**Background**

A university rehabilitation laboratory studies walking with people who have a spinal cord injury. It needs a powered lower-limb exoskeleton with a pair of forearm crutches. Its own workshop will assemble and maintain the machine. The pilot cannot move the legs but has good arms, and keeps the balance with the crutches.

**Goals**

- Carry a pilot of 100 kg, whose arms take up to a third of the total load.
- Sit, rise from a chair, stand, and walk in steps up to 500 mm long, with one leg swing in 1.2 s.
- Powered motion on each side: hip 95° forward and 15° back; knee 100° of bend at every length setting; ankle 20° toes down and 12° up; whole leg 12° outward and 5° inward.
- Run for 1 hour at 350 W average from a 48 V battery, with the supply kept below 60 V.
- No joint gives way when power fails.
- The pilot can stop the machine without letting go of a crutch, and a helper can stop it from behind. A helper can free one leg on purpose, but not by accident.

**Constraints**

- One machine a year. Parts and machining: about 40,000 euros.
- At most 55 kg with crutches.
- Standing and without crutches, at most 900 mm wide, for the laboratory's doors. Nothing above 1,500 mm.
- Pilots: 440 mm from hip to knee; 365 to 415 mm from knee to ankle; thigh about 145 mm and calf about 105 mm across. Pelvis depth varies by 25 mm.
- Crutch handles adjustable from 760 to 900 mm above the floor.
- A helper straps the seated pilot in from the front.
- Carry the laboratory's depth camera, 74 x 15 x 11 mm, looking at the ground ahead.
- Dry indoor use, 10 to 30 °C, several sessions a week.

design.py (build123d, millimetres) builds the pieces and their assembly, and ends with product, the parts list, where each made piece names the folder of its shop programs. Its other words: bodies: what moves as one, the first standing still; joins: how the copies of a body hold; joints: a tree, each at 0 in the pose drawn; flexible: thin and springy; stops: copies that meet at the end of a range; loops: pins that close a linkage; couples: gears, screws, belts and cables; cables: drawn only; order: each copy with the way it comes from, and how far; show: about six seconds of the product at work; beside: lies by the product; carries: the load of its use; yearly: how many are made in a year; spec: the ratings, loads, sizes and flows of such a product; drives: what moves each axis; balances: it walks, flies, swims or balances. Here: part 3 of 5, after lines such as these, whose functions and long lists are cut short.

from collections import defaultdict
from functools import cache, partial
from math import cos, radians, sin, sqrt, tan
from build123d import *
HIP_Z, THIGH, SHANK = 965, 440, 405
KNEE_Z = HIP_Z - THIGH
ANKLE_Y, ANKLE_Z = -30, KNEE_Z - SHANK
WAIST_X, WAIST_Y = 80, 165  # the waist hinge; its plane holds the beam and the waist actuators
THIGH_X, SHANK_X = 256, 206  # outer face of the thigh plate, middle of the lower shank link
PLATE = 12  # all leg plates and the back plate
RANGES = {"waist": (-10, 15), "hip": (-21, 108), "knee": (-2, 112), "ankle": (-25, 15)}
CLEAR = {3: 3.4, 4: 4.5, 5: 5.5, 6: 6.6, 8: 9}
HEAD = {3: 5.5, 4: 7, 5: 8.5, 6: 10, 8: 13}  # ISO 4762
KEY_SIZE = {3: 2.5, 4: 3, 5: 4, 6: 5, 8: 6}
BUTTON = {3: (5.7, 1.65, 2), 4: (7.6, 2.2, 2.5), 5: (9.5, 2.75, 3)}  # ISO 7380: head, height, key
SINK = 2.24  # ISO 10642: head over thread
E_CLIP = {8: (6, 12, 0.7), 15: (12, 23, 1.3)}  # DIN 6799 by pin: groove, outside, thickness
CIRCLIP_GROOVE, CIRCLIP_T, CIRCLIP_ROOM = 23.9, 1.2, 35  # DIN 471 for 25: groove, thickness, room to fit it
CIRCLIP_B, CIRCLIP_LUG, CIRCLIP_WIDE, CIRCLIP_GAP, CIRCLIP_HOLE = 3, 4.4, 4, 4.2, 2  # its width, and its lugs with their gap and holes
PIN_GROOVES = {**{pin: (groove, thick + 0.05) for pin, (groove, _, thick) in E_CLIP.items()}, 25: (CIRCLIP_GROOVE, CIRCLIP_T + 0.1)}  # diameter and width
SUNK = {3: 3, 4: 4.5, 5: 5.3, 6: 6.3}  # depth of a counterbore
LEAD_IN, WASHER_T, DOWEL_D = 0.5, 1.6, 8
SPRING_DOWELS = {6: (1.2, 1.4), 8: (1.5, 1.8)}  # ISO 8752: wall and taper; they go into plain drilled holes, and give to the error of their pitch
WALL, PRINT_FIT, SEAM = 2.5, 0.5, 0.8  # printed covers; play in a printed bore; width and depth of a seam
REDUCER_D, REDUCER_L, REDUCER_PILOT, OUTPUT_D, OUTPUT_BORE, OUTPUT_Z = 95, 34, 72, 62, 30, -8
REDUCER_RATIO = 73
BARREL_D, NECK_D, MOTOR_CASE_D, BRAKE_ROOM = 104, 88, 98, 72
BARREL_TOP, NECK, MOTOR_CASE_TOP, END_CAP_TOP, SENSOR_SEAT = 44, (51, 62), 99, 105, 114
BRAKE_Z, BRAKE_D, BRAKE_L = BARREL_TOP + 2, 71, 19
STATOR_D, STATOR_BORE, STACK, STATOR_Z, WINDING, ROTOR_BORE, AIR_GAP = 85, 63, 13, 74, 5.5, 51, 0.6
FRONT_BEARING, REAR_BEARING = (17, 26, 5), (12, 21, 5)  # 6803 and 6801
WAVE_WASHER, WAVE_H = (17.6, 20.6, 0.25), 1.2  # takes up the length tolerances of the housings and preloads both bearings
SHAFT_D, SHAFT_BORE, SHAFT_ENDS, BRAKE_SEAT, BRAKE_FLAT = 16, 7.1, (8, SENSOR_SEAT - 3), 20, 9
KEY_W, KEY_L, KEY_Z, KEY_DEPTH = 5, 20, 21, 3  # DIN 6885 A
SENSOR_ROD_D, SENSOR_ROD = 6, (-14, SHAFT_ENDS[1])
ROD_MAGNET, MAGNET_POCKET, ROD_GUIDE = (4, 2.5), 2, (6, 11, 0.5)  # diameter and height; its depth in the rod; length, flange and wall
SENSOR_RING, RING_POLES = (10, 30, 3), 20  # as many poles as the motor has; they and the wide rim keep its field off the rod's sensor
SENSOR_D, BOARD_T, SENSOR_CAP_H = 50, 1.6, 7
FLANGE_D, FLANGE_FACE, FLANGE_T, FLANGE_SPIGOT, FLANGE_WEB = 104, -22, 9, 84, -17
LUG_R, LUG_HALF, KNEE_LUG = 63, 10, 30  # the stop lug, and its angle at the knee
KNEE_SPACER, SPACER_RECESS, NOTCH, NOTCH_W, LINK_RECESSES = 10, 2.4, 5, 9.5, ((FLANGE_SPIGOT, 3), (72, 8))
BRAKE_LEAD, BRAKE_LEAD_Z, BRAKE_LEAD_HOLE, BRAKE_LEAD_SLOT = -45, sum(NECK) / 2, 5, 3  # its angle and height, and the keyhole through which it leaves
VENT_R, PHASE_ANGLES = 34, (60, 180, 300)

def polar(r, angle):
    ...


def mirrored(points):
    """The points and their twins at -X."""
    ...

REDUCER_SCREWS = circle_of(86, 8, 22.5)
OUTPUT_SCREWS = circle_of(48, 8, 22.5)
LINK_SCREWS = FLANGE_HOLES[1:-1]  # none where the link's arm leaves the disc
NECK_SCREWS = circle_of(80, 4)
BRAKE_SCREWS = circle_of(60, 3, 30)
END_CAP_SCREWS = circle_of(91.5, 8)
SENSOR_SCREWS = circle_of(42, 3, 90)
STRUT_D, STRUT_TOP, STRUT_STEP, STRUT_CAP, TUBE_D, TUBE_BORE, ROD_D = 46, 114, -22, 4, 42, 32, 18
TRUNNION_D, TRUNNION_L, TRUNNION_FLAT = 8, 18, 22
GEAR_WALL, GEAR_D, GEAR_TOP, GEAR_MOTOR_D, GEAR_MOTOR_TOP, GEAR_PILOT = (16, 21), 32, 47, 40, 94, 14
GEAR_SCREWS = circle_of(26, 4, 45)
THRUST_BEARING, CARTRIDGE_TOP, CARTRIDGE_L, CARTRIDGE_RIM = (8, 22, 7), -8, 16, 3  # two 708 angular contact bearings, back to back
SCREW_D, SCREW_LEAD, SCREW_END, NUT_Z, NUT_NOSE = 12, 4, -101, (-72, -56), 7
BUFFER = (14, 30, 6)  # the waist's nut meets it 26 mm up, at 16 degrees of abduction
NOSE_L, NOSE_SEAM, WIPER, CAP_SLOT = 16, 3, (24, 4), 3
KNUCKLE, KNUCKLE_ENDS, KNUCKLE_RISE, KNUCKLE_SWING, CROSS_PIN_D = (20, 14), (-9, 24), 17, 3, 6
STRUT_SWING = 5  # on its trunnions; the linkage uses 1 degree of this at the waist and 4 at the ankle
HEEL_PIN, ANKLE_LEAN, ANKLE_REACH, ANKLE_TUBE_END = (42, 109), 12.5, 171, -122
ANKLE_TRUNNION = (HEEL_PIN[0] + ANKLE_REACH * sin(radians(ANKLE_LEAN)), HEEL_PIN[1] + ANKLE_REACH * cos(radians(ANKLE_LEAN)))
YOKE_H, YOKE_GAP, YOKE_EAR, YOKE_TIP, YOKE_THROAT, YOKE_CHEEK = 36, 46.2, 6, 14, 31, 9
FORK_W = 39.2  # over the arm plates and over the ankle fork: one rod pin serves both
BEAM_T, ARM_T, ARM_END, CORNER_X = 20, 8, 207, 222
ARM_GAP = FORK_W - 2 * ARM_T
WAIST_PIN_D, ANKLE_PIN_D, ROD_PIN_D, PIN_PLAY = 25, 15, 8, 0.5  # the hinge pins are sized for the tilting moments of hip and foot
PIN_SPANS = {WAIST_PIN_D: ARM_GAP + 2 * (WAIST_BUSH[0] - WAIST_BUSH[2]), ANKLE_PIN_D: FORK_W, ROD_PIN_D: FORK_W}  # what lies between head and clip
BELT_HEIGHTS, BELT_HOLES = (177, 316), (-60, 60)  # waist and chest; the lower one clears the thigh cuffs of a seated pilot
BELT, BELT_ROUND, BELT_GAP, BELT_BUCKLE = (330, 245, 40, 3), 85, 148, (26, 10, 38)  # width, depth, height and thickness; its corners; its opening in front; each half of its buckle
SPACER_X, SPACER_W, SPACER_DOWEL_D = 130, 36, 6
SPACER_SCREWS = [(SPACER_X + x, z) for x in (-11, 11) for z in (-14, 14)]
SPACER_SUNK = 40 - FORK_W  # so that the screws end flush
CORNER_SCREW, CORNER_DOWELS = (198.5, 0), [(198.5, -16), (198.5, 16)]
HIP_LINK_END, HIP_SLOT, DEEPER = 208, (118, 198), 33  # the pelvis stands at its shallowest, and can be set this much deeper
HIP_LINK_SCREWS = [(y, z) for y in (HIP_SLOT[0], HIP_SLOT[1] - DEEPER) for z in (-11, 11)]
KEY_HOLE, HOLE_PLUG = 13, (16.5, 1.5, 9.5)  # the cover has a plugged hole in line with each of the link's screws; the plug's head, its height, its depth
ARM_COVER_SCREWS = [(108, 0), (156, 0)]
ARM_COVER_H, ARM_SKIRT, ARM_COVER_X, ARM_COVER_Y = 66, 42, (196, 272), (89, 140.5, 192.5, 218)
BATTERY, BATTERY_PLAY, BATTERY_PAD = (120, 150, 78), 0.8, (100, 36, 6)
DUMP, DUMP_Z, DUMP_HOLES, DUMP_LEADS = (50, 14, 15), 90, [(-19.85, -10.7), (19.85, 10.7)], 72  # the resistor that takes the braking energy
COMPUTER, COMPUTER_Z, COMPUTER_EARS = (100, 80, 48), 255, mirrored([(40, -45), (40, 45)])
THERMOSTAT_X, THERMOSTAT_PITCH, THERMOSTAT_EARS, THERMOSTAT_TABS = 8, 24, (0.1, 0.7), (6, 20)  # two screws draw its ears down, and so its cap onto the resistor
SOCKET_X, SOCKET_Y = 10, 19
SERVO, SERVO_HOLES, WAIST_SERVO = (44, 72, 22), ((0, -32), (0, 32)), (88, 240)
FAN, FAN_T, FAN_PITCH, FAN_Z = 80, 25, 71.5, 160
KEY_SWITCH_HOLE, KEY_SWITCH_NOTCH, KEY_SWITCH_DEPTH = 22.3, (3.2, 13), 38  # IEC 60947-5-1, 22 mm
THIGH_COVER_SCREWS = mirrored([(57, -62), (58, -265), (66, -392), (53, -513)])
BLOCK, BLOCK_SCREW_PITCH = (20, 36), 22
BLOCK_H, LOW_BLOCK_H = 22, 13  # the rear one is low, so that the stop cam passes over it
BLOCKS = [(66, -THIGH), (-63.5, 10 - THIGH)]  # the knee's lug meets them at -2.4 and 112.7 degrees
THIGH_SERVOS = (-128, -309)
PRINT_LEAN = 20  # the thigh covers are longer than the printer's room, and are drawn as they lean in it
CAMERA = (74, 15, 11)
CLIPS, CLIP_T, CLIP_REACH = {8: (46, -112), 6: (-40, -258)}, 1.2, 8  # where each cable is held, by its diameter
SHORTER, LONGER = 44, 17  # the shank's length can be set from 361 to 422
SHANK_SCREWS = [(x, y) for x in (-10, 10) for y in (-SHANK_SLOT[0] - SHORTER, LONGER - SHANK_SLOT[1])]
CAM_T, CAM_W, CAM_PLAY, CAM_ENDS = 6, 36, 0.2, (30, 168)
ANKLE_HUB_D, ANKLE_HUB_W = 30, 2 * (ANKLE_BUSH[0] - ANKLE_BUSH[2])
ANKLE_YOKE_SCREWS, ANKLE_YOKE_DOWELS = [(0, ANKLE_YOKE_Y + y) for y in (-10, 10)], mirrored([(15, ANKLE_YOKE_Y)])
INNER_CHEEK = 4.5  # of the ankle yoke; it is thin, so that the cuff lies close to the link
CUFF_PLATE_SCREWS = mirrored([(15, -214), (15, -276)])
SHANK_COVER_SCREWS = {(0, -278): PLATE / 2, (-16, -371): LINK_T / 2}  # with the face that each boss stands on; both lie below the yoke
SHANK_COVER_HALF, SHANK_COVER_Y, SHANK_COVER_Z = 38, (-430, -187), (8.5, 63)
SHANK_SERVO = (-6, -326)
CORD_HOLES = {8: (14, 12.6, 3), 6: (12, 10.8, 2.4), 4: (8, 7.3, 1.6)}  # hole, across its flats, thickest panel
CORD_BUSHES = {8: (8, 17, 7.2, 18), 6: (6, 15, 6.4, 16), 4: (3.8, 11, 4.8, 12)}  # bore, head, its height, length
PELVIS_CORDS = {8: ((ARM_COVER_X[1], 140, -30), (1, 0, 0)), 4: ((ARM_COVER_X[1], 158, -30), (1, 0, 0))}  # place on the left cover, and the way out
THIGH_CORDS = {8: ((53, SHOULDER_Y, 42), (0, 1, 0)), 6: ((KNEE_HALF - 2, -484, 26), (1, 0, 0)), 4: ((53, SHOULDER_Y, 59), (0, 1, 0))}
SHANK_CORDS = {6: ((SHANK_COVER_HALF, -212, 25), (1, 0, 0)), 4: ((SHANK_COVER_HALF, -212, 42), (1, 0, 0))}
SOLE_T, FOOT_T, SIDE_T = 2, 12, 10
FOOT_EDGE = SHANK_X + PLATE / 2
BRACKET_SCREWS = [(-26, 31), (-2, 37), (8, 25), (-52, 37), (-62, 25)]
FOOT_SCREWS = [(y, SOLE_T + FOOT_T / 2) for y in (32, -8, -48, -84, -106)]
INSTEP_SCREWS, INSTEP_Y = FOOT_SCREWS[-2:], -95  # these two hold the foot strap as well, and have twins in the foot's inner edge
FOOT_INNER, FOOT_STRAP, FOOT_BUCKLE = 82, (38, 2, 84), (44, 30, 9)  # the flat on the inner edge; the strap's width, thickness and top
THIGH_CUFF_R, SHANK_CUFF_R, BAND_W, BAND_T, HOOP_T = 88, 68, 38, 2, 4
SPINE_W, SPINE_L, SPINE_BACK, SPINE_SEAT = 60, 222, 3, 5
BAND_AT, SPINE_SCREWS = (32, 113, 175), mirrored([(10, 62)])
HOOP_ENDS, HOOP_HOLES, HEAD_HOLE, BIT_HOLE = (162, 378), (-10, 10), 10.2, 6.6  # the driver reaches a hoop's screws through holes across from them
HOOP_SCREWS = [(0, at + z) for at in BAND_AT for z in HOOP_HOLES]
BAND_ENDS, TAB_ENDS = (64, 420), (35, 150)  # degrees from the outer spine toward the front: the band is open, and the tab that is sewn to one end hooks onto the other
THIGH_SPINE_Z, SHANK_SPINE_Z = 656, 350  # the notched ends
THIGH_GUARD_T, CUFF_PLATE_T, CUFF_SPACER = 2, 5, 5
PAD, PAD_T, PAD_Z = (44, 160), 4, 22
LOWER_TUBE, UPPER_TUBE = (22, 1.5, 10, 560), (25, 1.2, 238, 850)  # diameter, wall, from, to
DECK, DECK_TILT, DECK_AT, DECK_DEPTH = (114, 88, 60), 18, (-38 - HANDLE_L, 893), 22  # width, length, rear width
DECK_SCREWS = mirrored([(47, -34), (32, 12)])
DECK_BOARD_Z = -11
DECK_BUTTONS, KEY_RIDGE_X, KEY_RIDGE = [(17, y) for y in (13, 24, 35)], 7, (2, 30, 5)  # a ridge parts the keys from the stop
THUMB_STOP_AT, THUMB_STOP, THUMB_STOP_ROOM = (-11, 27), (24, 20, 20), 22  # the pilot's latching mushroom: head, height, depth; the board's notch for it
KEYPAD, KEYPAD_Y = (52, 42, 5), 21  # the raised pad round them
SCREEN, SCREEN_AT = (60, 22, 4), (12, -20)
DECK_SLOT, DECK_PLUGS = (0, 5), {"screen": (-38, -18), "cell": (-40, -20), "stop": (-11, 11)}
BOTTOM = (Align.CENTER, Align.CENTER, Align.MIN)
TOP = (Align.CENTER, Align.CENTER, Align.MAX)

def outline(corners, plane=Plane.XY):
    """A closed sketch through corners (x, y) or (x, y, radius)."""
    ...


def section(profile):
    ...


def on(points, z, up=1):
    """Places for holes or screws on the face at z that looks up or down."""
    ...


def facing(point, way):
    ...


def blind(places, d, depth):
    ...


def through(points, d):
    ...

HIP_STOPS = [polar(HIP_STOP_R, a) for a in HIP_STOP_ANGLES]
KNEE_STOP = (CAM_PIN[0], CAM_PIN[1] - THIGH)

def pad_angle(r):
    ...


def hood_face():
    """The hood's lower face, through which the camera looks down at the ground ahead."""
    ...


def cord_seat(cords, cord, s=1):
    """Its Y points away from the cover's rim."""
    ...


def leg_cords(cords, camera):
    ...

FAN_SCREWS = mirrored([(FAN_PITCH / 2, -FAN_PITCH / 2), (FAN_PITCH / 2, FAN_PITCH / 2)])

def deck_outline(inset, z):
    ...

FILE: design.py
def make_controller_deck():
    with BuildPart() as deck:
        extrude(deck_outline(0, 0), amount=-WALL)
        fillet(deck.edges().group_by(Axis.Z)[-1], 1)
        for wall, mode in ((0, Mode.ADD), (WALL, Mode.SUBTRACT)):
            with BuildSketch(Plane.XY.offset(-wall)):
                with Locations((0, KEYPAD_Y)):
                    RectangleRounded(KEYPAD[0] - 2 * wall, KEYPAD[1] - 2 * wall, 4 - wall)
            extrude(amount=KEYPAD[2], mode=mode)
        with Locations(*on(DECK_SCREWS, -WALL)):
            Cylinder(3.5, -WALL - DECK_BOARD_Z - BOARD_T, align=TOP)
        blind(on(DECK_SCREWS, DECK_BOARD_Z + BOARD_T, -1), 2.3, 8)
        with BuildSketch(Plane.XY.offset(KEYPAD[2])):
            with Locations((KEY_RIDGE_X, DECK_BUTTONS[1][1])):
                SlotOverall(KEY_RIDGE[1], KEY_RIDGE[0], rotation=90)
        extrude(amount=KEY_RIDGE[2])
        through(DECK_BUTTONS, 8.6)
        through([THUMB_STOP_AT], 16.2)
        with BuildSketch():
            with Locations(SCREEN_AT):
                Rectangle(SCREEN[0] - 5, SCREEN[1] - 5)
        extrude(amount=-WALL, mode=Mode.SUBTRACT)
        with BuildSketch():
            with Locations(DECK_SLOT):  # over the status lamps
                SlotOverall(40, 4)
        extrude(amount=KEYPAD[2], both=True, mode=Mode.SUBTRACT)
    return deck.part


def make_controller_board():
    with BuildPart() as board:
        extrude(deck_outline(3, 0), amount=BOARD_T)
        with BuildSketch():
            with Locations(THUMB_STOP_AT):
                Circle(THUMB_STOP_ROOM / 2)
                Rectangle(THUMB_STOP_ROOM, DECK[1], align=(Align.CENTER, Align.MIN))
        extrude(amount=BOARD_T, mode=Mode.SUBTRACT)
        through(DECK_SCREWS, 3.2)
    return board.part


# ======== Bought pieces

def make_cap_screw(m, length):
    with BuildPart() as screw:
        revolve(section([(0, -length), (m / 2, -length, 0.12 * m), (m / 2, 0), (HEAD[m] / 2, 0), (HEAD[m] / 2, m, 0.09 * m), (0, m)]), Axis.Z)
        hex_socket(m, KEY_SIZE[m], 0.55 * m)
    return screw.part


def make_button_screw(m, length):
    d, high, key = BUTTON[m]
    with BuildPart() as screw:
        revolve(outline([(0, -length), (0.38 * m, -length), (m / 2, 0.12 * m - length), (m / 2, 0), (d / 2, 0), (d / 2, 0.3 * high), (0.3 * d, high, 0.3 * d), (0, high)], Plane.XZ), Axis.Z)
        hex_socket(high, key, 0.6 * high)
    return screw.part


def make_countersunk_screw(m, length):
    with BuildPart() as screw:
        revolve(section([(0, -length), (m / 2, -length, 0.1 * m), (m / 2, (1 - SINK) * m / 2), (SINK * m / 2, 0), (0, 0)]), Axis.Z)
        hex_socket(0, BUTTON[m][2], 0.44 * m)
    return screw.part


def hex_socket(top, key, depth):
    with BuildSketch(Plane.XY.offset(top)) as hexagon:
        RegularPolygon(key / 2, 6, major_radius=False)
    extrude(hexagon.sketch, amount=-depth, mode=Mode.SUBTRACT)


def make_tapping_screw(d, length):
    with BuildPart() as screw:
        revolve(outline([(0, -length), (0.3, -length), (d / 2, 0.8 * d - length), (d / 2, 0), (0.95 * d, 0), (0.95 * d, 0.83 * d, 1.2), (0, 0.83 * d)], Plane.XZ), Axis.Z)
        with Locations((0, 0, 0.83 * d)):
            for angle in (0, 90):
                Box(d, 0.7, 2.4, rotation=(0, 0, angle), mode=Mode.SUBTRACT)
    return screw.part


def make_ring(bore, d, high, low=0):
    """Washers, spacers, inserts, plain bushes and magnets."""
    with BuildPart() as ring:
        revolve(section([(bore / 2, low), (d / 2, low), (d / 2, low + high), (bore / 2, low + high)]), Axis.Z)
    return ring.part


def make_dowel(d, length):
    with BuildPart() as dowel:
        revolve(section([(0, 0), (d / 2, 0, d / 10), (d / 2, length, d / 10), (0, length)]), Axis.Z)
    return dowel.part


def make_spring_dowel(d, length):
    wall, taper = SPRING_DOWELS[d]
    r = d / 2
    with BuildPart() as dowel:
        revolve(section([(r - wall, 0), (r - wall / 2, 0), (r, taper), (r, length - taper), (r - wall / 2, length), (r - wall, length)]), Axis.Z)
        Box(0.12 * d, d, length, align=(Align.CENTER, Align.MAX, Align.MIN), mode=Mode.SUBTRACT)
    return dowel.part


def make_pull_dowel():
    with BuildPart() as dowel:
        add(make_dowel(TRUNNION_D, TRUNNION_L))
        blind(on([(0, 0)], TRUNNION_L), 4.2, 8)
    return dowel.part


def make_hexagon(flats, bore, high):
    with BuildPart() as nut:
        with BuildSketch():
            RegularPolygon(flats / 2, 6, major_radius=False)
            Circle(bore / 2, mode=Mode.SUBTRACT)
        extrude(amount=high)
    return nut.part


def make_standoff(high):
    with BuildPart() as standoff:
        add(make_hexagon(5.5, 3, high))
        Cylinder(1.5, 6, align=TOP)
        Cylinder(1.5, high - 7, align=BOTTOM)
    return standoff.part


def make_flanged_bush(bore, length, flange, wall=1, play=0):
    r, inner = bore / 2 + wall, (bore + play) / 2
    with BuildPart() as bush:
        revolve(section([(inner, wall - length, 0.3 * wall), (r, wall - length, 0.3 * wall), (r, 0), (flange / 2, 0), (flange / 2, wall), (inner, wall, 0.4 * wall)]), Axis.Z)
    return bush.part


def make_inner_ring(bore, d, wide):
    return make_ring(bore, bore + 0.32 * (d - bore), wide)


def make_outer_ring(bore, d, wide):
    """With its balls and shields."""
    land, shield = d / 2 - 0.14 * (d - bore), bore / 2 + 0.18 * (d - bore)
    with BuildPart() as ring:
        revolve(section([(shield, 0.2), (land, 0.2), (land, 0), (d / 2, 0, 0.3), (d / 2, wide, 0.3), (land, wide), (land, wide - 0.2), (shield, wide - 0.2)]), Axis.Z)
    return ring.part


def make_wave_washer():
    bore, d, thick = WAVE_WASHER
    wave = (WAVE_H - thick) / 2
    rims = [Edge.make_spline([(*polar(r, a), wave + wave * cos(radians(3 * a))) for a in range(0, 360, 10)], periodic=True) for r in (bore / 2, d / 2)]
    with BuildPart() as washer:
        extrude(Face.make_surface_from_curves(*rims), amount=thick, dir=(0, 0, 1))
    return washer.part


def make_p_clip(d):
    """Drawn closed; the cable runs along Y, and the screw is at +X."""
    r, reach = d / 2 + CLIP_T, d / 2 + CLIP_REACH
    with BuildPart() as clip:
        with BuildSketch(Plane.XZ):
            Rectangle(reach + 5, 2 * CLIP_T, align=(Align.MIN, Align.MIN))
            with Locations((0, r)):
                Circle(r)
                Circle(d / 2, mode=Mode.SUBTRACT)
        extrude(amount=5, both=True)
        through([(reach, 0)], 4.4)
    return clip.part


def make_cord_bush(cord):
    """Two hinged halves that grip a cord and snap into a hole with two flats."""
    (hole, flats, panel), (bore, head, head_h, length) = CORD_HOLES[cord], CORD_BUSHES[cord]
    tail = length - head_h
    with BuildPart() as bush:
        Cylinder(hole / 2 - 0.1, panel + 0.1, align=TOP)
        with Locations((0, 0, -tail)):
            Cone(hole / 2 - 0.9, hole / 2 + 0.5, tail - panel - 0.1, align=BOTTOM)
        Box(2 * hole, flats - 0.2, 2 * length, mode=Mode.INTERSECT)
        with BuildSketch():
            Circle(head / 2)
            Rectangle(head, flats + 2.4, mode=Mode.INTERSECT)
        extrude(amount=head_h)
        fillet(bush.faces().sort_by(Axis.Z)[-1].edges(), 0.8)
        for y, z, deep in ((0, -tail, length), (0.5, -tail, 0.4 * tail), (-0.5, -0.35 * tail, 0.4 * tail), (0.5, 0.4 * head_h, 0.4 * tail)):  # ridges stay between
            with BuildSketch(Plane.XY.offset(z)):
                with Locations((0, y)):
                    RectangleRounded(bore, bore, bore / 2 - 0.01)
            extrude(amount=deep, mode=Mode.SUBTRACT)
        Box(2 * hole, 0.3, tail, align=TOP, mode=Mode.SUBTRACT)
        Box(head, 0.3, head_h, align=(Align.MAX, Align.CENTER, Align.MIN), mode=Mode.SUBTRACT)
    return bush.part


def make_hole_plug():
    (head, high, deep), shank = HOLE_PLUG, KEY_HOLE / 2 - 0.05
    barb, bore = shank + 0.4, shank - 1.1
    with BuildPart() as plug:
        revolve(section([(0, 0), (bore, 0), (bore, -deep), (shank - 0.5, -deep), (barb, -WALL - 1.3), (shank, -WALL), (shank, 0), (head / 2, 0), (head / 2, high, 0.6), (0, high)]), Axis.Z)
        with Locations((0, 0, -0.8)):  # parts it into four fingers
            for angle in (0, 90):
                Box(head, 1.6, deep, rotation=(0, 0, angle), align=TOP, mode=Mode.SUBTRACT)
    return plug.part


def make_e_clip(pin):
    groove, d, thick = E_CLIP[pin]
    with BuildPart() as clip:
        with BuildSketch():
            Circle(d / 2)
            Circle(groove / 2, mode=Mode.SUBTRACT)
            Rectangle(d, 0.85 * groove, align=(Align.MIN, Align.CENTER), mode=Mode.SUBTRACT)
        extrude(amount=thick)
    return clip.part


def make_circlip_ring():
    inner = CIRCLIP_GROOVE / 2  # it sits on the groove's floor
    across = CIRCLIP_GAP / 2 + CIRCLIP_WIDE / 2  # from the middle to a plier hole
    with BuildPart() as ring:
        with BuildSketch() as flat:
            with Locations((0, 0.2 * CIRCLIP_B)):
                Circle(inner + 0.8 * CIRCLIP_B)  # off centre: the ring thins towards its lugs
            with Locations((-across, -0.6 * inner), (across, -0.6 * inner)):
                Rectangle(CIRCLIP_WIDE, inner + CIRCLIP_LUG, align=(Align.CENTER, Align.MAX))
            Circle(inner + CIRCLIP_LUG, mode=Mode.INTERSECT)
            Circle(inner, mode=Mode.SUBTRACT)
            Rectangle(CIRCLIP_GAP, inner + 2 * CIRCLIP_LUG, align=(Align.CENTER, Align.MAX), mode=Mode.SUBTRACT)
            fillet(flat.vertices(), 0.15 * CIRCLIP_B)
            down = sqrt((inner + CIRCLIP_LUG - CIRCLIP_HOLE) ** 2 - across**2)
            with Locations((-across, -down), (across, -down)):
                Circle(CIRCLIP_HOLE / 2, mode=Mode.SUBTRACT)  # for the pliers
        extrude(amount=CIRCLIP_T)
    return ring.part


def make_key():
    with BuildPart() as key:
        with BuildSketch():
            SlotOverall(KEY_L, KEY_W)
        extrude(amount=KEY_W)
    return key.part


def make_servo_drive():
    wide, long, high = SERVO
    with BuildPart() as drive:
        with BuildSketch():
            RectangleRounded(wide, long, 3)
        extrude(amount=3)
        through(SERVO_HOLES, CLEAR[3])
        Box(wide - 4, long - 18, high - 7, align=BOTTOM)
        with Locations((0, 0, high - 7)):
            with GridLocations(2 * SOCKET_X, SOCKET_Y, 2, 3):  # keyed sockets: supply and bus in and out, motor, feedback, brake, spare
                Box(16, 11, 7, align=BOTTOM)
                with Locations((0, 0, 2)):
                    Box(13, 8, 5, align=BOTTOM, mode=Mode.SUBTRACT)
    return drive.part

def make_computer():
    wide, long, high = COMPUTER
    with BuildPart() as computer:
        with BuildSketch():
            RectangleRounded(wide, long + 20, 4)
        extrude(amount=3)
        through(COMPUTER_EARS, CLEAR[3])
        Box(wide, long, high, align=BOTTOM)
        with Locations((0, 0, high)):
            with GridLocations(7, 0, 13, 1):
                Box(4, long, 14, align=TOP, mode=Mode.SUBTRACT)
        with Locations(*[(x, -long / 2, 18) for x in (-27, -9, 9, 27)]):  # supply, bus, camera and radio sockets
            Box(14, 12, 10, mode=Mode.SUBTRACT)
    return computer.part


def make_dump_resistor():
    long, wide, high = DUMP
    with BuildPart() as resistor:
        Box(long, wide, high, align=BOTTOM)
        with Locations(*[(0, y, high) for y in (-4, 0, 4)]):  # fins
            Box(long, 2, 2, align=TOP, mode=Mode.SUBTRACT)
        with Locations(*DUMP_HOLES):
            Box(10, 8, 3, align=BOTTOM)
        through(DUMP_HOLES, CLEAR[3])
        with Locations((0, 0, high / 2)):
            Cylinder(1.2, DUMP_LEADS, rotation=(0, 90, 0))
    return resistor.part


def make_thermostat():
    (low, top), (tab_y, tab_z) = THERMOSTAT_EARS, THERMOSTAT_TABS
    with BuildPart() as thermostat:
        revolve(section([(0, 0), (8.5, 0, 0.1), (8.5, 2.1), (7.5, 2.1), (7.5, 11, 0.4), (0, 11)]), Axis.Z)
        with BuildSketch(Plane.XY.offset(low)):
            SlotCenterToCenter(THERMOSTAT_PITCH, 8, rotation=90)
            with GridLocations(0, THERMOSTAT_PITCH, 1, 2):
                Circle(CLEAR[3] / 2, mode=Mode.SUBTRACT)
        extrude(amount=top - low)
        with Locations((0, -tab_y, tab_z), (0, tab_y, tab_z)):
            Box(6.3, 0.8, 10, align=TOP)
    return thermostat.part


def make_battery():
    wide, deep, high = BATTERY
    with BuildPart() as battery:
        Box(wide, deep, high, align=(Align.CENTER, Align.MIN, Align.MIN))
        fillet(battery.edges(), 3)
        with Locations((0, deep - 20, high)):  # its socket
            Box(34, 14, 9, align=TOP, mode=Mode.SUBTRACT)
    return battery.part


def make_fan_frame():
    with BuildPart() as frame:
        with BuildSketch():
            RectangleRounded(FAN, FAN, 3.5)
            Circle(38.2, mode=Mode.SUBTRACT)
        extrude(amount=FAN_T)
        Cylinder(17.5, 3, align=BOTTOM)
        for angle in (0, 90):
            Box(FAN - 2, 4, 3, rotation=(0, 0, angle), align=BOTTOM)
        through(FAN_SCREWS, 4.3)
    return frame.part


def make_fan_rotor():
    with BuildPart() as rotor:
        with Locations((0, 0, 3.2)):
            Cylinder(17.5, FAN_T - 4, align=BOTTOM)
        with Locations((0, 0, 14)):
            with PolarLocations(25, 7):
                Box(21, 22, 1.2, rotation=(50, 0, 0))
    return rotor.part


def panel_part(profile):
    with BuildPart() as part:
        revolve(outline(profile, Plane.XZ), Axis.Z)
    return part.part


def mushroom(head, high, deep):
    return panel_part([(0, -deep), (7.5, -deep), (7.5, -10), (8, -10), (8, 0), (10, 0), (10, 5, 1), (6.5, 5), (6.5, high / 2), (head / 2, high / 2, 1.5), (head / 2, high, high / 4), (0, high)])


def make_stop_button():
    return mushroom(30, 27, 34)


def make_thumb_stop():
    return mushroom(*THUMB_STOP)


def make_key_switch():
    """Its contacts pass the hole. The key comes out in the middle position, and the helper keeps it."""
    with BuildPart() as switch:
        revolve(section([(0, -KEY_SWITCH_DEPTH), (10, -KEY_SWITCH_DEPTH), (10, -16), (11, -16), (11, 0), (15, 0), (15, 9, 1.5), (9.5, 9), (9.5, 10.5, 0.6), (0, 10.5)]), Axis.Z)
        with Locations((0, 11.5, 0)):  # sits in the hole's notch
            Box(3, 2.4, 1.6, align=TOP)
        with Locations((0, 0, 10.5)):
            Box(2, 8, 9, align=TOP, mode=Mode.SUBTRACT)
    return switch.part


def make_main_switch():
    return panel_part([(0, -28), (8.5, -28), (8.5, -12), (9.5, -12), (9.5, 0), (11, 0), (11, 2, 1), (7, 2), (7, 3.5, 1), (0, 3.5)])


def make_charge_socket():
    return panel_part([(0, -16), (6, -16), (6, -9), (8, -9), (8, 0), (9.5, 0), (9.5, 2.5), (8, 2.5), (8, 7), (6.6, 7), (6.6, -2), (0, -2)])


def make_crutch_tip():
    seat, floor = LOWER_TUBE[0] / 2 - 0.3, LOWER_TUBE[2]
    return panel_part([(0, 0), (21.5, 0, 3), (21.5, 15, 3), (17.5, 19, 3), (14.5, 50, 2), (seat, 50), (seat, floor), (0, floor)])


def make_snap_button():
    """Fitted in the lower tube: the tube runs along X, the button points up."""
    seat = ((LOWER_TUBE[0] - 2 * LOWER_TUBE[1]) ** 2 - 8 ** 2) ** 0.5 / 2 - 0.05
    with BuildPart() as snap:
        with BuildSketch(Plane.XZ):
            with BuildLine():
                FilletPolyline((5, seat - 0.25), (-5, seat - 0.25), (-33, 2.4), (-33, -2.4), (-5, 0.25 - seat), (5, 0.25 - seat), radius=1.8)
            trace(line_width=0.5)
        extrude(amount=4, both=True)
        with Locations((0, 0, seat - 0.4)):
            Cylinder(3, LOWER_TUBE[0] / 2 + 3.6 - seat, align=BOTTOM)
        fillet(snap.faces().sort_by(Axis.Z)[-1].edges(), 1.5)
    return snap.part


def make_block(size):
    with BuildPart() as block:
        Box(*size, align=TOP)
    return block.part


def make_camera():
    with BuildPart() as camera:
        Box(*CAMERA, align=TOP)
        blind(on([(x, 0) for x in (-25, -8, 25)], 0), 9, 0.5)  # two imagers and the projector
    return camera.part


def make_foot_strap():
    """Drawn closed, from the floor under its middle; its ends hang over both edges of the foot."""
    (wide, thick, top), half = FOOT_STRAP, (FOOT_EDGE + SIDE_T - FOOT_INNER) / 2
    with BuildPart() as strap:
        extrude(outline(mirrored([(half + thick, 3), (half + thick, top, 40)]), Plane.XZ), amount=wide / 2, both=True)
        extrude(outline(mirrored([(half, 0), (half, top - thick, 40 - thick)]), Plane.XZ), amount=wide, both=True, mode=Mode.SUBTRACT)
        with Locations((0, 0, top - 1)):
            Box(*FOOT_BUCKLE, align=BOTTOM)
        through([facing((half + thick, y - INSTEP_Y, z), (1, 0, 0)) for y, z in INSTEP_SCREWS], CLEAR[5])
    return strap.part


def make_harness_belt():
    """Drawn open, from the middle of its seat on the back plate; each end in front carries a half of the buckle."""
    wide, deep, high, thick = BELT
    with BuildPart() as belt:
        for wall, mode in ((0, Mode.ADD), (thick, Mode.SUBTRACT)):
            with BuildSketch():
                with Locations((0, -deep / 2)):
                    RectangleRounded(wide - 2 * wall, deep - 2 * wall, BELT_ROUND - wall)
            extrude(amount=high / 2, both=True, mode=mode)
        with Locations((0, -deep, 0)):
            Box(BELT_GAP, 4 * thick, high, mode=Mode.SUBTRACT)
        with Locations(*[(way * (BELT_GAP + BELT_BUCKLE[0]) / 2, thick + 1 - deep, 0) for way in (1, -1)]):
            Box(*BELT_BUCKLE, align=(Align.CENTER, Align.MAX, Align.CENTER))
        through([facing((x, 0, 0), (0, 1, 0)) for x in BELT_HOLES], CLEAR[4])
    return belt.part


def make_push_button():
    with BuildPart() as button:
        Box(6, 6, 4, align=BOTTOM)
        Cylinder(1.7, 6 + KEYPAD[2], align=BOTTOM)
        with Locations((0, 0, 6 + KEYPAD[2])):
            Cylinder(4, 6.5, align=BOTTOM)
        fillet(button.edges().sort_by(Axis.Z)[-1], 1.5)
    return button.part


# ======== Where each copy sits, and how it gets there

AT, BODIES = defaultdict(list), defaultdict(list)
JOINS, JOINTS, STOPS, LOOPS, COUPLES, DRIVES, CABLES, ORDER, CRUTCHES = ([] for _ in range(9))
UP, DOWN = (0, 0, 1), (0, 0, -1)


def xyz(vector):
    return [round(v, 4) + 0 for v in vector]


def put(name, body, *places):
    """Gives a body copies of a piece, and returns their names."""
    first = len(AT[name]) + 1
    AT[name] += places
    copies = [f"{name}-{first + k}" for k in range(len(places))]
    BODIES[body] += copies
    return copies


def join(how, host, *copies):
    JOINS.extend([copy, host, how] for copy in copies)


def cable(d, *stops, finish="black rubber"):
    """Stops are (body, point, direction); without a direction the cable runs smoothly through."""
    points = [Vector(stop[1]) for stop in stops]
    legs = [(b - a).normalized() for a, b in zip(points, points[1:])]
    ways = [(a + b).normalized() for a, b in zip(legs[:1] + legs, legs + legs[-1:])]
    CABLES.append({"d": d, "finish": finish, "through": [[body, point, way or xyz(smooth)] for (body, point, way), smooth in zip(stops, ways)]})


class Bench:
    """A group that is built aside. Places and ways are given in its frame."""

    def __init__(self, name, frame, body):
        self.name, self.frame, self.body, self.steps = name, frame, body, []

    def point(self, *point):
        return xyz((self.frame * Pos(*point)).position)

    def way(self, *way):
        return xyz(Vector(self.point(*way)) - Vector(self.point(0, 0, 0)))

    def via(self, x, y, z, way=None):
        return self.body, self.point(x, y, z), way and self.way(*Vector(way).normalized())

    def lay(self, name, place=Location(), body=None):
        return put(name, body or self.body, self.frame * place)[0]

    def step(self, copies, way=None, travel=0, **words):
        self.steps.append({"put": copies, **({"from": self.way(*way), "travel": travel} if way else {}), **words})

    def fit(self, name, place=Location(), way=None, travel=0, body=None, **words):
        copy = self.lay(name, place, body)
        self.step([copy], way, travel, **words)
        return copy

    def drive(self, name, places, travel, body=None):
        """Screws, pins and bushes, which all go in along their own axis."""
        copies = [self.lay(name, place, body) for place in places]
        self.step(copies, Plane(places[0]).z_dir, travel)
        return copies

    def bearing(self, size, z, way, travel, seat, turning):
        rings = [self.lay(f"Bearing {size} outer", Pos(0, 0, z)), self.lay(f"Bearing {size} inner", Pos(0, 0, z), turning)]
        self.step(rings, way, travel)
        join("press", seat, rings[0])
        return rings[1]

    def take(self, group, way=None, travel=0, **words):
        ORDER.append({"group": group.name, "steps": group.steps})
        self.step([f"@{group.name}"], way, travel, **words)

    def inserts(self, m, host, places):
        join("press", host, *self.drive(f"Insert M{m}", places, 10))  # knurled, and melted in with a hot tip

    def cord_bushes(self, host, cords, sizes, s, frame=Location()):
        for cord in sizes:
            join("snap", host, *self.drive(f"Cord bush {cord}", [frame * cord_seat(cords, cord, s).location], 14))

    def pin(self, name, d, place, open_to):
        """A headed pin through a fork, and its clip: an E-clip is pushed on toward its mouth, a circlip comes over the pin's end."""
        (groove, wide), head = PIN_GROOVES[d], Plane(place).z_dir
        clip, thick, way = (f"E-clip {groove}", E_CLIP[d][2], -Vector(open_to)) if d in E_CLIP else (f"Circlip {d}", CIRCLIP_T, -head)
        pin = self.drive(name, [place], PIN_SPANS[d] + 14)[0]
        seat = Plane((place * Pos(0, 0, -PIN_SPANS[d] - PIN_PLAY - (wide + thick) / 2)).position, x_dir=open_to, z_dir=head)
        join("snap", pin, self.fit(clip, seat.location, way, 50))
        return pin

    def hinge(self, name, parent, child, point, axis, span=None):
        JOINTS.append({"name": name, "type": "hinge", "on": parent, "moves": child, "at": self.point(*point), "axis": self.way(*axis), **({"range": list(span)} if span else {})})

    def setting(self, name, parent, child, point, axis, span, link, clamp, ends):
        """A slotted link that four screws clamp; ends: the screws that meet the ends of the slots."""
        JOINTS.append({"name": name, "type": "slide", "on": parent, "moves": child, "at": self.point(*point), "axis": self.way(*axis), "range": list(span), "holds_by": [clamp, link]})
        STOPS.extend({"joint": name, "at": at, "between": [screw, link]} for at, screw in zip(span, ends))


def outward(s, x, z):
    """Y up and Z outward, on the left (s = 1) or the right; X is backward on the left."""
    return Plane((s * x, 0, z), x_dir=(0, s, 0), z_dir=(s, 0, 0)).location


def turned(s, angle):
    """An angle from backward toward up, in such a frame."""
    return Rot(0, 0, angle if s > 0 else 180 - angle)


def rotary_drive(joint, frame, thigh, driven, lug, sense):
    """The motor, brake and reducer of a hip or knee. Returns the group, its output flange's, and the steps that fit the encoder."""
    rotor = f"{joint} rotor"
    drive, stator, shaft, flange = Bench(f"{joint} drive", frame, thigh), Bench(f"{joint} stator", frame, thigh), Bench(f"{joint} shaft", frame, rotor), Bench(f"{joint} flange", frame * lug, driven)
    spindle = shaft.fit("Rotor shaft")
    magnets = shaft.fit("Motor rotor", Pos(0, 0, STATOR_Z), UP, 40)
    join("glue", spindle, magnets)
    case = stator.fit("Motor housing")
    stack, windings = (stator.lay(name, Pos(0, 0, STATOR_Z)) for name in ("Stator stack", "Stator windings"))
    stator.step([stack, windings], UP, 40)
    join("glue", case, stack)

    housing = drive.fit("Reducer housing")
    front = drive.bearing(6803, BRAKE_Z - FRONT_BEARING[2], UP, 10, housing, rotor)
    drive.step([drive.lay("Brake body", Pos(0, 0, BRAKE_Z)), drive.lay("Brake disc", Pos(0, 0, BRAKE_Z), rotor)], UP, 10)
    drive.drive("Screw M3x25", on(BRAKE_SCREWS, BRAKE_Z + BRAKE_L), 30)
    drive.take(shaft, UP, SHAFT_ENDS[1])  # its flat finds the brake disc in plain view
    drive.take(stator, UP, SHAFT_ENDS[1])  # the brake's body centres the housing before the magnets pull
    join("press", case, *drive.drive("Lead sleeve", [Rot(0, 0, BRAKE_LEAD) * facing((BRAKE_ROOM / 2, 0, BRAKE_LEAD_Z), (1, 0, 0))], 20))
    drive.drive("Screw M4x16", on(NECK_SCREWS, REDUCER_L + SUNK[4], -1), 60)
    key = Plane((SHAFT_D / 2 - KEY_DEPTH, 0, KEY_Z), x_dir=UP, z_dir=(1, 0, 0)).location
    join("press", spindle, drive.fit("Key", key, body=rotor, path=[drive.way(6, 0, 0), drive.way(0, 0, -40)]))
    rear = [drive.lay("Bearing 6801 outer", Pos(0, 0, MOTOR_CASE_TOP)), drive.lay("Bearing 6801 inner", Pos(0, 0, MOTOR_CASE_TOP), rotor)]
    drive.step(rear, UP, 15)
    join("press", spindle, front, rear[1])
    drive.fit("Wave washer", Pos(0, 0, MOTOR_CASE_TOP + REAR_BEARING[2]), UP, 15)
    join("glue", drive.fit("End cap", Location(), UP, 20), rear[0])
    drive.drive("Screw M3x12", on(END_CAP_SCREWS, END_CAP_TOP), 25)
    join("glue", spindle, drive.fit("Ring magnet", Pos(0, 0, SHAFT_ENDS[1] - SENSOR_RING[2]), UP, 10, rotor))
    reducer = [drive.lay("Reducer case"), drive.lay("Reducer input", body=rotor), drive.lay("Reducer output", lug, driven)]
    drive.step(reducer, DOWN, 45)

    disc = flange.fit("Output flange")
    rod = flange.fit("Encoder rod", Location(), UP, 15)
    join("glue", rod, disc, flange.fit("Rod magnet", Pos(0, 0, SENSOR_ROD[1] - MAGNET_POCKET), UP, 5))

    encoder = Bench(f"{joint} encoder", frame, thigh)  # it goes on after the flange, so that the guide is put over the rod's tip in plain view
    join("glue", spindle, encoder.fit("Rod guide", Pos(0, 0, SHAFT_ENDS[1]), UP, 12, rotor))
    encoder.fit("Encoder board", Pos(0, 0, SENSOR_SEAT), UP, 10)
    encoder.fit("Encoder cap", Pos(0, 0, SENSOR_SEAT + BOARD_T), UP, 10)
    encoder.drive("Screw M3x12", on(SENSOR_SCREWS, SENSOR_SEAT + BOARD_T + SENSOR_CAP_H - SUNK[3]), 20)

    near, plug, low, high = THIGH_SERVOS[0] + SOCKET_Y, SERVO[2] - 4, END_CAP_TOP - 3, END_CAP_TOP + 13
    for k, angle in enumerate(PHASE_ANGLES):
        x = 3 * k - SOCKET_X - 3
        over = {60: [(-24, -49, low), (-42, -12, high), (-32, 24, high), (-6, 38, high)], 180: [(-18, -51, low), (-28, -28, high)], 300: [(4, -54, low), (11, -43, high - 4)]}[angle]
        cable(2.5, drive.via(x, near, plug, UP), drive.via(x, near + 25, 65), *[drive.via(*p) for p in over], drive.via(*polar(VENT_R + 1.5, angle), STATOR_Z + STACK + WINDING + 17))
    cable(3, drive.via(SOCKET_X, THIGH_SERVOS[0], plug, UP), drive.via(8, -95, 66), drive.via(0, -56, low), drive.via(0, -44, high - 3), drive.via(0, -22, SENSOR_SEAT + BOARD_T + 2, (0, 1, 0)))
    cable(2.5, drive.via(SOCKET_X, near, plug, UP), drive.via(24, -88, 48), drive.via(44, -56, BRAKE_LEAD_Z), drive.via(*polar(NECK_D / 2 + 4, BRAKE_LEAD), BRAKE_LEAD_Z, (-1, 1, 0)), drive.via(*polar(BRAKE_D / 2, BRAKE_LEAD), BRAKE_LEAD_Z))

    drive.hinge(rotor, thigh, rotor, (0, 0, 0), (0, 0, sense))
    COUPLES.append({"follows": rotor, "drive": joint, "ratio": -REDUCER_RATIO, "between": reducer[1:], "unit": True})
    DRIVES.append({"joint": joint, "by": [stack, magnets], "rated": 80, "peak": 170, "speed": 180, "brake": True})
    return drive, flange, encoder.steps


def linear_drive(joint, kind, frame, parent, child, reach, tube_end, stroke, rating):
    """The actuator of a waist or ankle hinge, from its trunnions down to its eye. Without power a spring brake holds its motor: 0.4 N m there is 2.3 kN on the rod: 169 N m at the ankle and 219 at the waist as drawn, 143 and 210 at the worst position."""
    body, screw, ram = f"{joint} strut", f"{joint} screw", f"{joint} rod"
    strut, spindle, nose = Bench(f"{joint} actuator", frame, body), Bench(f"{joint} spindle", frame, body), Bench(f"{joint} nose", frame, body)
    cartridge = spindle.fit("Bearing cartridge")
    lower = spindle.bearing(708, CARTRIDGE_TOP - CARTRIDGE_L, DOWN, 12, cartridge, screw)
    if kind == "Waist":
        join("glue", cartridge, spindle.fit("Waist buffer", Pos(0, 0, CARTRIDGE_TOP - CARTRIDGE_L - BUFFER[2]), DOWN, 12))
    unit = [spindle.lay("Ball screw", body=screw), spindle.lay("Ball nut", body=ram)]
    spindle.step(unit, DOWN, 40)  # a tube through the empty upper seat backs the lower bearing's inner ring
    upper = spindle.bearing(708, CARTRIDGE_TOP - THRUST_BEARING[2], UP, 30, cartridge, screw)  # the sleeve bears on both rings; cartridge and screw stand on the anvil
    join("press", unit[0], lower, upper)
    spindle.fit("Lock nut", Pos(0, 0, CARTRIDGE_TOP), UP, 20, screw)
    cardan, eye_bush, cross = kind == "Waist", facing((0, -6, -reach), (0, 1, 0)), KNUCKLE_RISE - reach
    rod = spindle.fit(f"{kind} rod", Rot(0, 0, 90 if cardan else 0), DOWN, 35, ram)
    join("press", rod, *spindle.drive(*(("Cross bush", [facing((-4, 0, cross), (1, 0, 0))]) if cardan else ("Eye bush", [eye_bush])), 25, ram))

    tube = nose.fit(f"{kind} tube")
    join("press", tube, nose.fit("Rod bush", Pos(0, 0, tube_end + NOSE_L), UP, -tube_end), nose.fit("Wiper", Pos(0, 0, tube_end), DOWN, 8))

    housing = strut.fit("Actuator housing")
    motor = [strut.lay("Gear motor"), strut.lay("Gear motor shaft", body=screw), strut.lay("Gear motor brake"), strut.lay("Gear motor lead")]
    strut.step(motor, UP, STRUT_TOP)
    strut.drive("Screw M3x10", on(GEAR_SCREWS, GEAR_WALL[0], -1), 55)
    strut.fit("Coupling", Location(), DOWN, 45, screw)
    strut.take(spindle, DOWN, 35)
    strut.take(nose, DOWN, reach + 5)
    strut.fit("Actuator cap", Location(), UP, 10)

    strut.hinge(body, parent, body, (0, 0, 0), (0, 1, 0), (-STRUT_SWING, STRUT_SWING))
    JOINTS.append({"name": ram, "type": "slide", "on": body, "moves": ram, "at": strut.point(0, 0, tube_end), "axis": strut.way(*UP), "range": list(stroke)})
    strut.hinge(screw, body, screw, (0, 0, 0), UP)
    if cardan:
        end = Bench(f"{joint} knuckle", frame, f"{joint} knuckle")
        knuckle = end.fit("Waist knuckle", Pos(0, 0, -reach))
        join("press", knuckle, *end.drive("Eye bush", [eye_bush], 25))
        strut.take(end, DOWN, 20)
        join("press", knuckle, *strut.drive("Dowel 6x20", [facing((-KNUCKLE[0] / 2, 0, cross), (1, 0, 0))], 25, end.body))
        strut.hinge(end.body, ram, end.body, (0, 0, cross), (1, 0, 0), (-KNUCKLE_SWING, KNUCKLE_SWING))
    LOOPS.append({"between": [end.body if cardan else ram, child], "at": strut.point(0, 0, -reach), "axis": strut.way(0, 1, 0)})
    COUPLES.append({"follows": screw, "drive": ram, "ratio": -360 / SCREW_LEAD, "between": unit, "unit": True})
    DRIVES.append({"joint": joint, "by": motor[:2], **rating, "brake": True})
    return strut, housing


def hang(bench, yoke, strut, housing, travel):
    """Presses the bushes into a yoke, lowers the actuator between them and drives in its trunnion pins."""
    frame = bench.frame.inverse() * strut.frame
    for way in (1, -1):
        join("press", yoke, *bench.drive("Trunnion bush", [frame * facing((0, way * YOKE_GAP / 2, 0), (0, -way, 0))], 8))
    bench.take(strut, Plane(frame).z_dir, travel)
    for way in (1, -1):
        join("press", housing, *bench.drive("Trunnion pin", [frame * facing((0, way * (YOKE_GAP / 2 + YOKE_EAR - TRUNNION_L), 0), (0, way, 0))], 25, strut.body))


def cuff(bench, limb, r, centre, spine_screw, hoop_screw):
    """Two spines with their pads, and three hoops with their bands and tabs; centre: its axis at the spines' notched ends, X outward."""
    shell, wrap = Bench(f"{bench.name} cuff", bench.frame * centre, bench.body), Rot(0 if Plane(bench.frame * centre).y_dir.Y < 0 else 180, 0, 0)  # every band closes in front
    rings = lambda ends: [Pos(0, 0, z) * wrap * Rot(0, 0, ends[0]) for z in BAND_AT]
    spines = [shell.fit(f"{limb} spine")]
    hoops = [shell.lay(f"{limb} hoop", place) for place in rings(HOOP_ENDS)]
    shell.step(hoops, (-1, 0, 0), 30, turn={"at": shell.point(0, 0, 0), "axis": shell.way(*Plane(wrap).z_dir), "angle": -55})
    bands = [shell.lay(f"{limb} band", place) for place in rings(BAND_ENDS)]
    shell.step(bands, in_place="threaded")
    bench.take(shell, -Plane(centre).x_dir, 30)
    head_seat = sqrt((r - HOOP_T) ** 2 - BUTTON[5][0] ** 2 / 4)
    for name, screws, seat in ((spine_screw, SPINE_SCREWS, r + SPINE_BACK - SPINE_SEAT), (hoop_screw, HOOP_SCREWS, head_seat)):
        bench.drive(name, [centre * facing((seat, y, z), (-1, 0, 0)) for y, z in screws], 60)
    spines.append(bench.fit(f"Inner {limb.lower()} spine", centre * Rot(0, 0, 180), along=bands[0]))
    bench.drive("Countersunk screw M3x6", [centre * facing((-r - SPINE_BACK, 0, z), (-1, 0, 0)) for z in BAND_AT], 10)
    # Pads and bands stick by hook-and-loop tape, so that they can be washed
    for spine, frame in zip(spines, (centre, centre * Rot(0, 0, 180))):
        join("glue", spine, bench.fit(f"{limb} pad", frame * Pos(0, 0, PAD_Z) * Rot(0, 0, -pad_angle(r) / 2), -Plane(frame).x_dir, 20))
    for hoop, band, place in zip(hoops, bands, rings(TAB_ENDS)):
        join("glue", hoop, band)
        join("sew", band, bench.fit(f"{limb} tab", centre * place, Plane(centre * wrap).y_dir, 30))


def build_foot(s, side):
    foot = Bench(f"{side} foot", Location(), f"{side} foot")
    flip, out = Rot(0, 0 if s > 0 else 180, 0), (s, 0, 0)
    plate = foot.fit("Foot plate", Pos(0, 0, SOLE_T + FOOT_T / 2) * flip)
    join("glue", plate, foot.fit("Sole", Pos(0, 0, SOLE_T / 2) * flip, DOWN, 10))
    foot.fit("Foot side plate", outward(1, s * (FOOT_EDGE + SIDE_T / 2) - SIDE_T / 2, 0), out, 10)
    foot.drive("Button screw M5x20", [facing((s * (FOOT_EDGE + SIDE_T), y, z), out) for y, z in FOOT_SCREWS[:-2]], 25)
    foot.fit("Foot bracket", outward(1, s * SHANK_X, 0), UP, 40)
    foot.drive("Button screw M5x20", [facing((s * (FOOT_EDGE + SIDE_T), y, z), out) for y, z in BRACKET_SCREWS], 25)
    foot.fit("Foot strap", Pos(s * (FOOT_INNER + FOOT_EDGE + SIDE_T) / 2, INSTEP_Y, 0), UP, 100)
    for edge, way, length in ((FOOT_EDGE + SIDE_T + FOOT_STRAP[1], s, 20), (FOOT_INNER - FOOT_STRAP[1], -s, 12)):
        foot.drive(f"Button screw M5x{length}", [facing((s * edge, y, z), (way, 0, 0)) for y, z in INSTEP_SCREWS], 25)
    return foot


def build_shank(s, side):
    body, joint = f"{side} shank", f"{side} ankle"
    shank = Bench(body, outward(s, SHANK_X, KNEE_Z), body)
    back = lambda points: [(s * x, y) for x, y in points]
    link = shank.fit("Lower shank link", Rot(0, 0 if s > 0 else 180, 0))
    for way in (1, -1):
        join("press", link, *shank.drive("Ankle bush", on(back([(ANKLE_Y, -SHANK)]), way * ANKLE_HUB_W / 2, way), 15))
    trunnion = Vector(s * SHANK_X, *ANKLE_TRUNNION)
    yoke = shank.fit("Ankle yoke", shank.frame.inverse() * Plane(trunnion, x_dir=(0, 1, 0), z_dir=(0, 0, s)).location, (s, 0, 0), 55)
    shank.drive("Screw M6x20", on(ANKLE_YOKE_SCREWS, PLATE / 2 + YOKE_CHEEK), 35)
    dowels = shank.drive("Dowel 8x24", on(ANKLE_YOKE_DOWELS, -PLATE / 2 - INNER_CHEEK), 35)
    for host in (link, yoke):
        join("press", host, *dowels)
    upper = shank.fit("Upper shank link", Pos(0, 0, PLATE / 2) * Rot(0, 0, -90), UP, 20, f"{side} upper shank")
    cam = shank.fit("Stop cam", Pos(0, 0, 1.5 * PLATE + CAM_T / 2) * Rot(0, 0 if s > 0 else 180, 0), UP, 20)
    shank.drive("Washer M6", on(SHANK_SCREWS, 1.5 * PLATE + CAM_T), 10)
    screws = shank.drive("Screw M6x30", on(SHANK_SCREWS, 1.5 * PLATE + CAM_T + WASHER_T), 35)
    shank.setting(f"{side} shank length", f"{side} upper shank", body, (0, SHANK_SCREWS[0][1], PLATE / 2), (0, 1, 0), (-LONGER, SHORTER), upper, cam, screws[1::-1])

    foot = build_foot(s, side)
    shank.take(foot, (0, -1, 0), 50)
    hang(shank, yoke, *linear_drive(joint, "Ankle", ankle_frame(s), body, foot.body, ANKLE_REACH, ANKLE_TUBE_END, (-19, 30), {"rated": 60, "peak": 150, "speed": 60}), ANKLE_REACH + 40)
    shank.body = foot.body
    shank.pin("Ankle pin", ANKLE_PIN_D, on(back([(ANKLE_Y, -SHANK)]), -FORK_W / 2, -1)[0], (s, 0, 0))
    shank.pin("Rod pin", ROD_PIN_D, on(back([(HEEL_PIN[0], HEEL_PIN[1] - KNEE_Z)]), -FORK_W / 2, -1)[0], (-s, 0, 0))
    shank.body = body
    shank.hinge(joint, body, foot.body, (s * ANKLE_Y, -SHANK, 0), (0, 0, -s), RANGES["ankle"])

    cover = Bench(f"{side} shank cover", shank.frame, body)
    shell, seat = cover.fit(f"{side.title()} shank cover"), SHANK_COVER_Z[1] - WALL - 9
    holes = back([(SHANK_SERVO[0] + x, SHANK_SERVO[1] + y) for x, y in SERVO_HOLES])
    cover.inserts(4, shell, [on(back([point]), face, -1)[0] for point, face in SHANK_COVER_SCREWS.items()])
    cover.inserts(3, shell, on(holes, seat, -1))
    cover.drive("Servo drive", on(back([SHANK_SERVO]), seat, -1), 50)
    cover.drive("Screw M3x8", on(holes, seat - 3, -1), 55)
    shank.take(cover, UP, 30)
    for (point, face), length in zip(SHANK_COVER_SCREWS.items(), (20, 25)):
        shank.drive(f"Screw M4x{length}", on(back([point]), -face, -1), 30)
    shank.cord_bushes(shell, SHANK_CORDS, SHANK_CORDS, s)

    face = -PLATE / 2 - CUFF_SPACER - CUFF_PLATE_T
    shank.drive("Spacer M5x5", on(CUFF_PLATE_SCREWS, -PLATE / 2, -1), 20)
    shank.fit("Shank cuff plate", Pos(0, 0, face), DOWN, 15)
    shank.drive("Countersunk screw M5x20", on(CUFF_PLATE_SCREWS, face, -1), 30)
    cuff(shank, "Shank", SHANK_CUFF_R, Plane((0, SHANK_SPINE_Z - KNEE_Z, face - SPINE_BACK - SHANK_CUFF_R), x_dir=UP, z_dir=(0, -1, 0)).location, "Button screw M5x10", "Button screw M5x12")
    return shank


def build_arm(s, side):
    """X runs outward along the beam, Z forward."""
    arm = Bench(f"{side} arm", across(WAIST_Y) * Rot(0, 0, 0 if s > 0 else 180), f"{side} arm")
    rear = arm.fit("Rear arm plate", Pos(0, 0, -FORK_W / 2))
    join("press", rear, *arm.drive("Waist bush", on([(WAIST_X, 0)], -ARM_GAP / 2), 15))
    spacer = arm.fit("Arm spacer", Location(), UP, 35)
    corner = arm.fit("Corner block", Plane((CORNER_X, 0, WAIST_Y), x_dir=DOWN, z_dir=(-1, 0, 0)).location, UP, 35)
    cheek = Bench(f"{side} front arm plate", arm.frame, arm.body)
    front = cheek.fit("Front arm plate", Pos(0, 0, ARM_GAP / 2))
    join("press", front, *cheek.drive("Waist bush", on([(WAIST_X, 0)], ARM_GAP / 2, -1), 15))
    arm.take(cheek, UP, 60)
    arm.drive("Countersunk screw M5x40", on(SPACER_SCREWS, FORK_W / 2 - SPACER_SUNK), 45)
    arm.drive("Washer M6", on([CORNER_SCREW], FORK_W / 2), 45)
    arm.drive("Screw M6x40", on([CORNER_SCREW], FORK_W / 2 + WASHER_T), 85)
    for name, points, between in (("Dowel 6x35", [(SPACER_X, 0)], spacer), ("Dowel 8x35", CORNER_DOWELS, corner)):
        dowels = arm.drive(name, on(points, -17.5), 80)
        for host in (rear, between, front):
            join("press", host, *dowels)
    return arm


def build_leg(s, side):
    body, hip, knee, arm = f"{side} thigh", f"{side} hip", f"{side} knee", f"{side} arm"
    link, shank = f"{side} hip link", f"{side} upper shank"
    leg = Bench(f"{side} leg", outward(s, THIGH_X, HIP_Z), body)
    plate = leg.fit("Thigh plate")
    for joint, y, driven, lug, turn in ((hip, 0, link, 0, 0), (knee, -THIGH, shank, KNEE_LUG, 180)):  # the leads face their servo drive
        drive, flange, encoder = rotary_drive(joint, leg.frame * Pos(0, y) * Rot(0, 0, turn), body, driven, Rot(0, 0, -turn) * turned(s, lug), s)
        leg.take(drive, UP, 20)
        leg.drive("Screw M5x50", [Pos(0, y) * place for place in on(REDUCER_SCREWS, SUNK[5] - PLATE, -1)], 60)
        leg.take(flange, DOWN, 140)
        leg.drive("Screw M6x20", [Pos(0, y) * turned(s, lug) * place for place in on(OUTPUT_SCREWS, FLANGE_WEB, -1)], 30, driven)
        leg.steps += encoder
    leg.hinge(hip, link, body, (0, 0, FLANGE_FACE), (0, 0, -s), RANGES["hip"])
    leg.hinge(knee, body, shank, (0, -THIGH, FLANGE_FACE), (0, 0, s), RANGES["knee"])
    join("press", plate, *leg.drive("Dowel 8x20", on([(s * x, y) for x, y in HIP_STOPS], -1, -1), 25))
    join("press", plate, *leg.drive("Dowel 10x30", on([(s * KNEE_STOP[0], KNEE_STOP[1])], -1, -1), 35))
    for (x, y), name, high, screw in zip(BLOCKS, ("Low stop block", "Stop block"), (LOW_BLOCK_H, BLOCK_H), ("Screw M5x16", "Screw M5x25")):
        leg.drive(name, on([(s * x, y)], -PLATE, -1), 20)
        leg.drive(screw, on([(s * x, y + k * BLOCK_SCREW_PITCH / 2) for k in (-1, 1)], SUNK[5] - PLATE - high, -1), 35)
    leg.drive("Servo drive", on([(0, y) for y in THIGH_SERVOS], 0), 120)
    leg.drive("Screw M3x10", on([(x, y + at) for at in THIGH_SERVOS for x, y in SERVO_HOLES], 3), 120)
    for d, (x, y) in CLIPS.items():
        seat = Pos(s * x, y) * Rot(0, 0, 0 if s * x < 0 else 180)
        leg.drive(f"Cable clip {d}", [seat], 120)
        leg.drive("Button screw M4x10", [seat * Pos(d / 2 + CLIP_REACH, 0, 2 * CLIP_T)], 120)

    cover = Bench(f"{side} thigh cover", leg.frame, body)
    shell = cover.fit(f"{side.title()} thigh cover", Rot(0, 0, -PRINT_LEAN))
    cover.inserts(4, shell, on(THIGH_COVER_SCREWS, 0, -1))
    if s < 0:
        (x, y, z), (u, v, _) = hood_face().origin, hood_face().z_dir
        join("glue", shell, *cover.drive("Depth camera", [Plane((-x, y, z), x_dir=UP, z_dir=(-u, v, 0)).location * Pos(0, PRINT_FIT / 2)], 15))  # by double-sided tape on one long wall of its pocket
    leg.take(cover, UP, 130)
    leg.drive("Screw M4x16", on(THIGH_COVER_SCREWS, SUNK[4] - PLATE, -1), 30)
    leg.cord_bushes(shell, THIGH_CORDS, leg_cords(THIGH_CORDS, s < 0), s)

    below, link_face = Pos(0, -THIGH), FLANGE_FACE - PLATE
    leg.fit("Knee spacer", below * Pos(0, 0, FLANGE_FACE - KNEE_SPACER) * Rot(0, 0, -90), DOWN, 20, shank)
    leg.take(build_shank(s, side), DOWN, 80)
    STOPS.append({"joint": knee, "at": RANGES["knee"][1], "between": [f"{name}-{len(AT[name])}" for name in ("Stop cam", "Dowel 10x30")]})
    leg.drive("Screw M5x25", [below * Rot(0, 0, -90) * place for place in on(LINK_SCREWS, link_face - KNEE_SPACER + NOTCH, -1)], 40, shank)
    slotted = leg.fit("Hip link", Pos(0, 0, link_face) * turned(s, 0), DOWN, 20, link)
    leg.drive("Screw M5x16", [turned(s, 0) * place for place in on(LINK_SCREWS, link_face + NOTCH, -1)], 25, link)
    leg.fit("Thigh guard", Pos(0, 0, -PLATE - THIGH_GUARD_T), DOWN, 30)
    cuff(leg, "Thigh", THIGH_CUFF_R, Plane((0, THIGH_SPINE_Z - HIP_Z, -PLATE - THIGH_GUARD_T - SPINE_BACK - THIGH_CUFF_R), x_dir=UP, z_dir=(0, 1, 0)).location, "Button screw M5x16", "Button screw M5x20")

    leg.body, bolts = arm, [(s * y, z) for y, z in HIP_LINK_SCREWS]
    leg.take(build_arm(s, side), DOWN, 30)
    washers = leg.drive("Washer M8", on(bolts, FLANGE_FACE), 20)
    screws = leg.drive("Screw M8x25", on(bolts, FLANGE_FACE + WASHER_T), 40)  # 25 N m; a straight bit reaches them through the cover
    leg.setting(f"{side} pelvis depth", arm, link, (*bolts[0], link_face), (-s, 0, 0), (0, DEEPER), slotted, washers[0], screws[::2])
    middle = leg.frame.inverse() * Pos(0, 0, HIP_Z)
    shell = leg.fit(f"{side.title()} pelvis cover", middle, (0, 1, 0), 70)
    leg.cord_bushes(shell, PELVIS_CORDS, leg_cords(PELVIS_CORDS, s < 0), s, middle)
    join("snap", shell, *leg.drive("Hole plug", on(bolts, ARM_COVER_X[1] - THIGH_X), 12))
    leg.drive("Screw M4x12", [leg.frame.inverse() * facing((s * x, WAIST_Y + FORK_W / 2 + 4, HIP_Z + z), (0, 1, 0)) for x, z in ARM_COVER_SCREWS], 50)
    return leg


def across(y):
    """X to the side, Y up from the hip axis and Z forward."""
    return Plane((0, y, HIP_Z), x_dir=(1, 0, 0), z_dir=(0, -1, 0)).location


def behind(points, y):
    """Places in the backpack that look to the rear, with their Y upright."""
    return [Plane((x, y, z), x_dir=(-1, 0, 0), z_dir=(0, 1, 0)).location for x, z in points]

def ahead(points, y):
    return [Plane((x, y, z), x_dir=(1, 0, 0), z_dir=(0, -1, 0)).location for x, z in points]
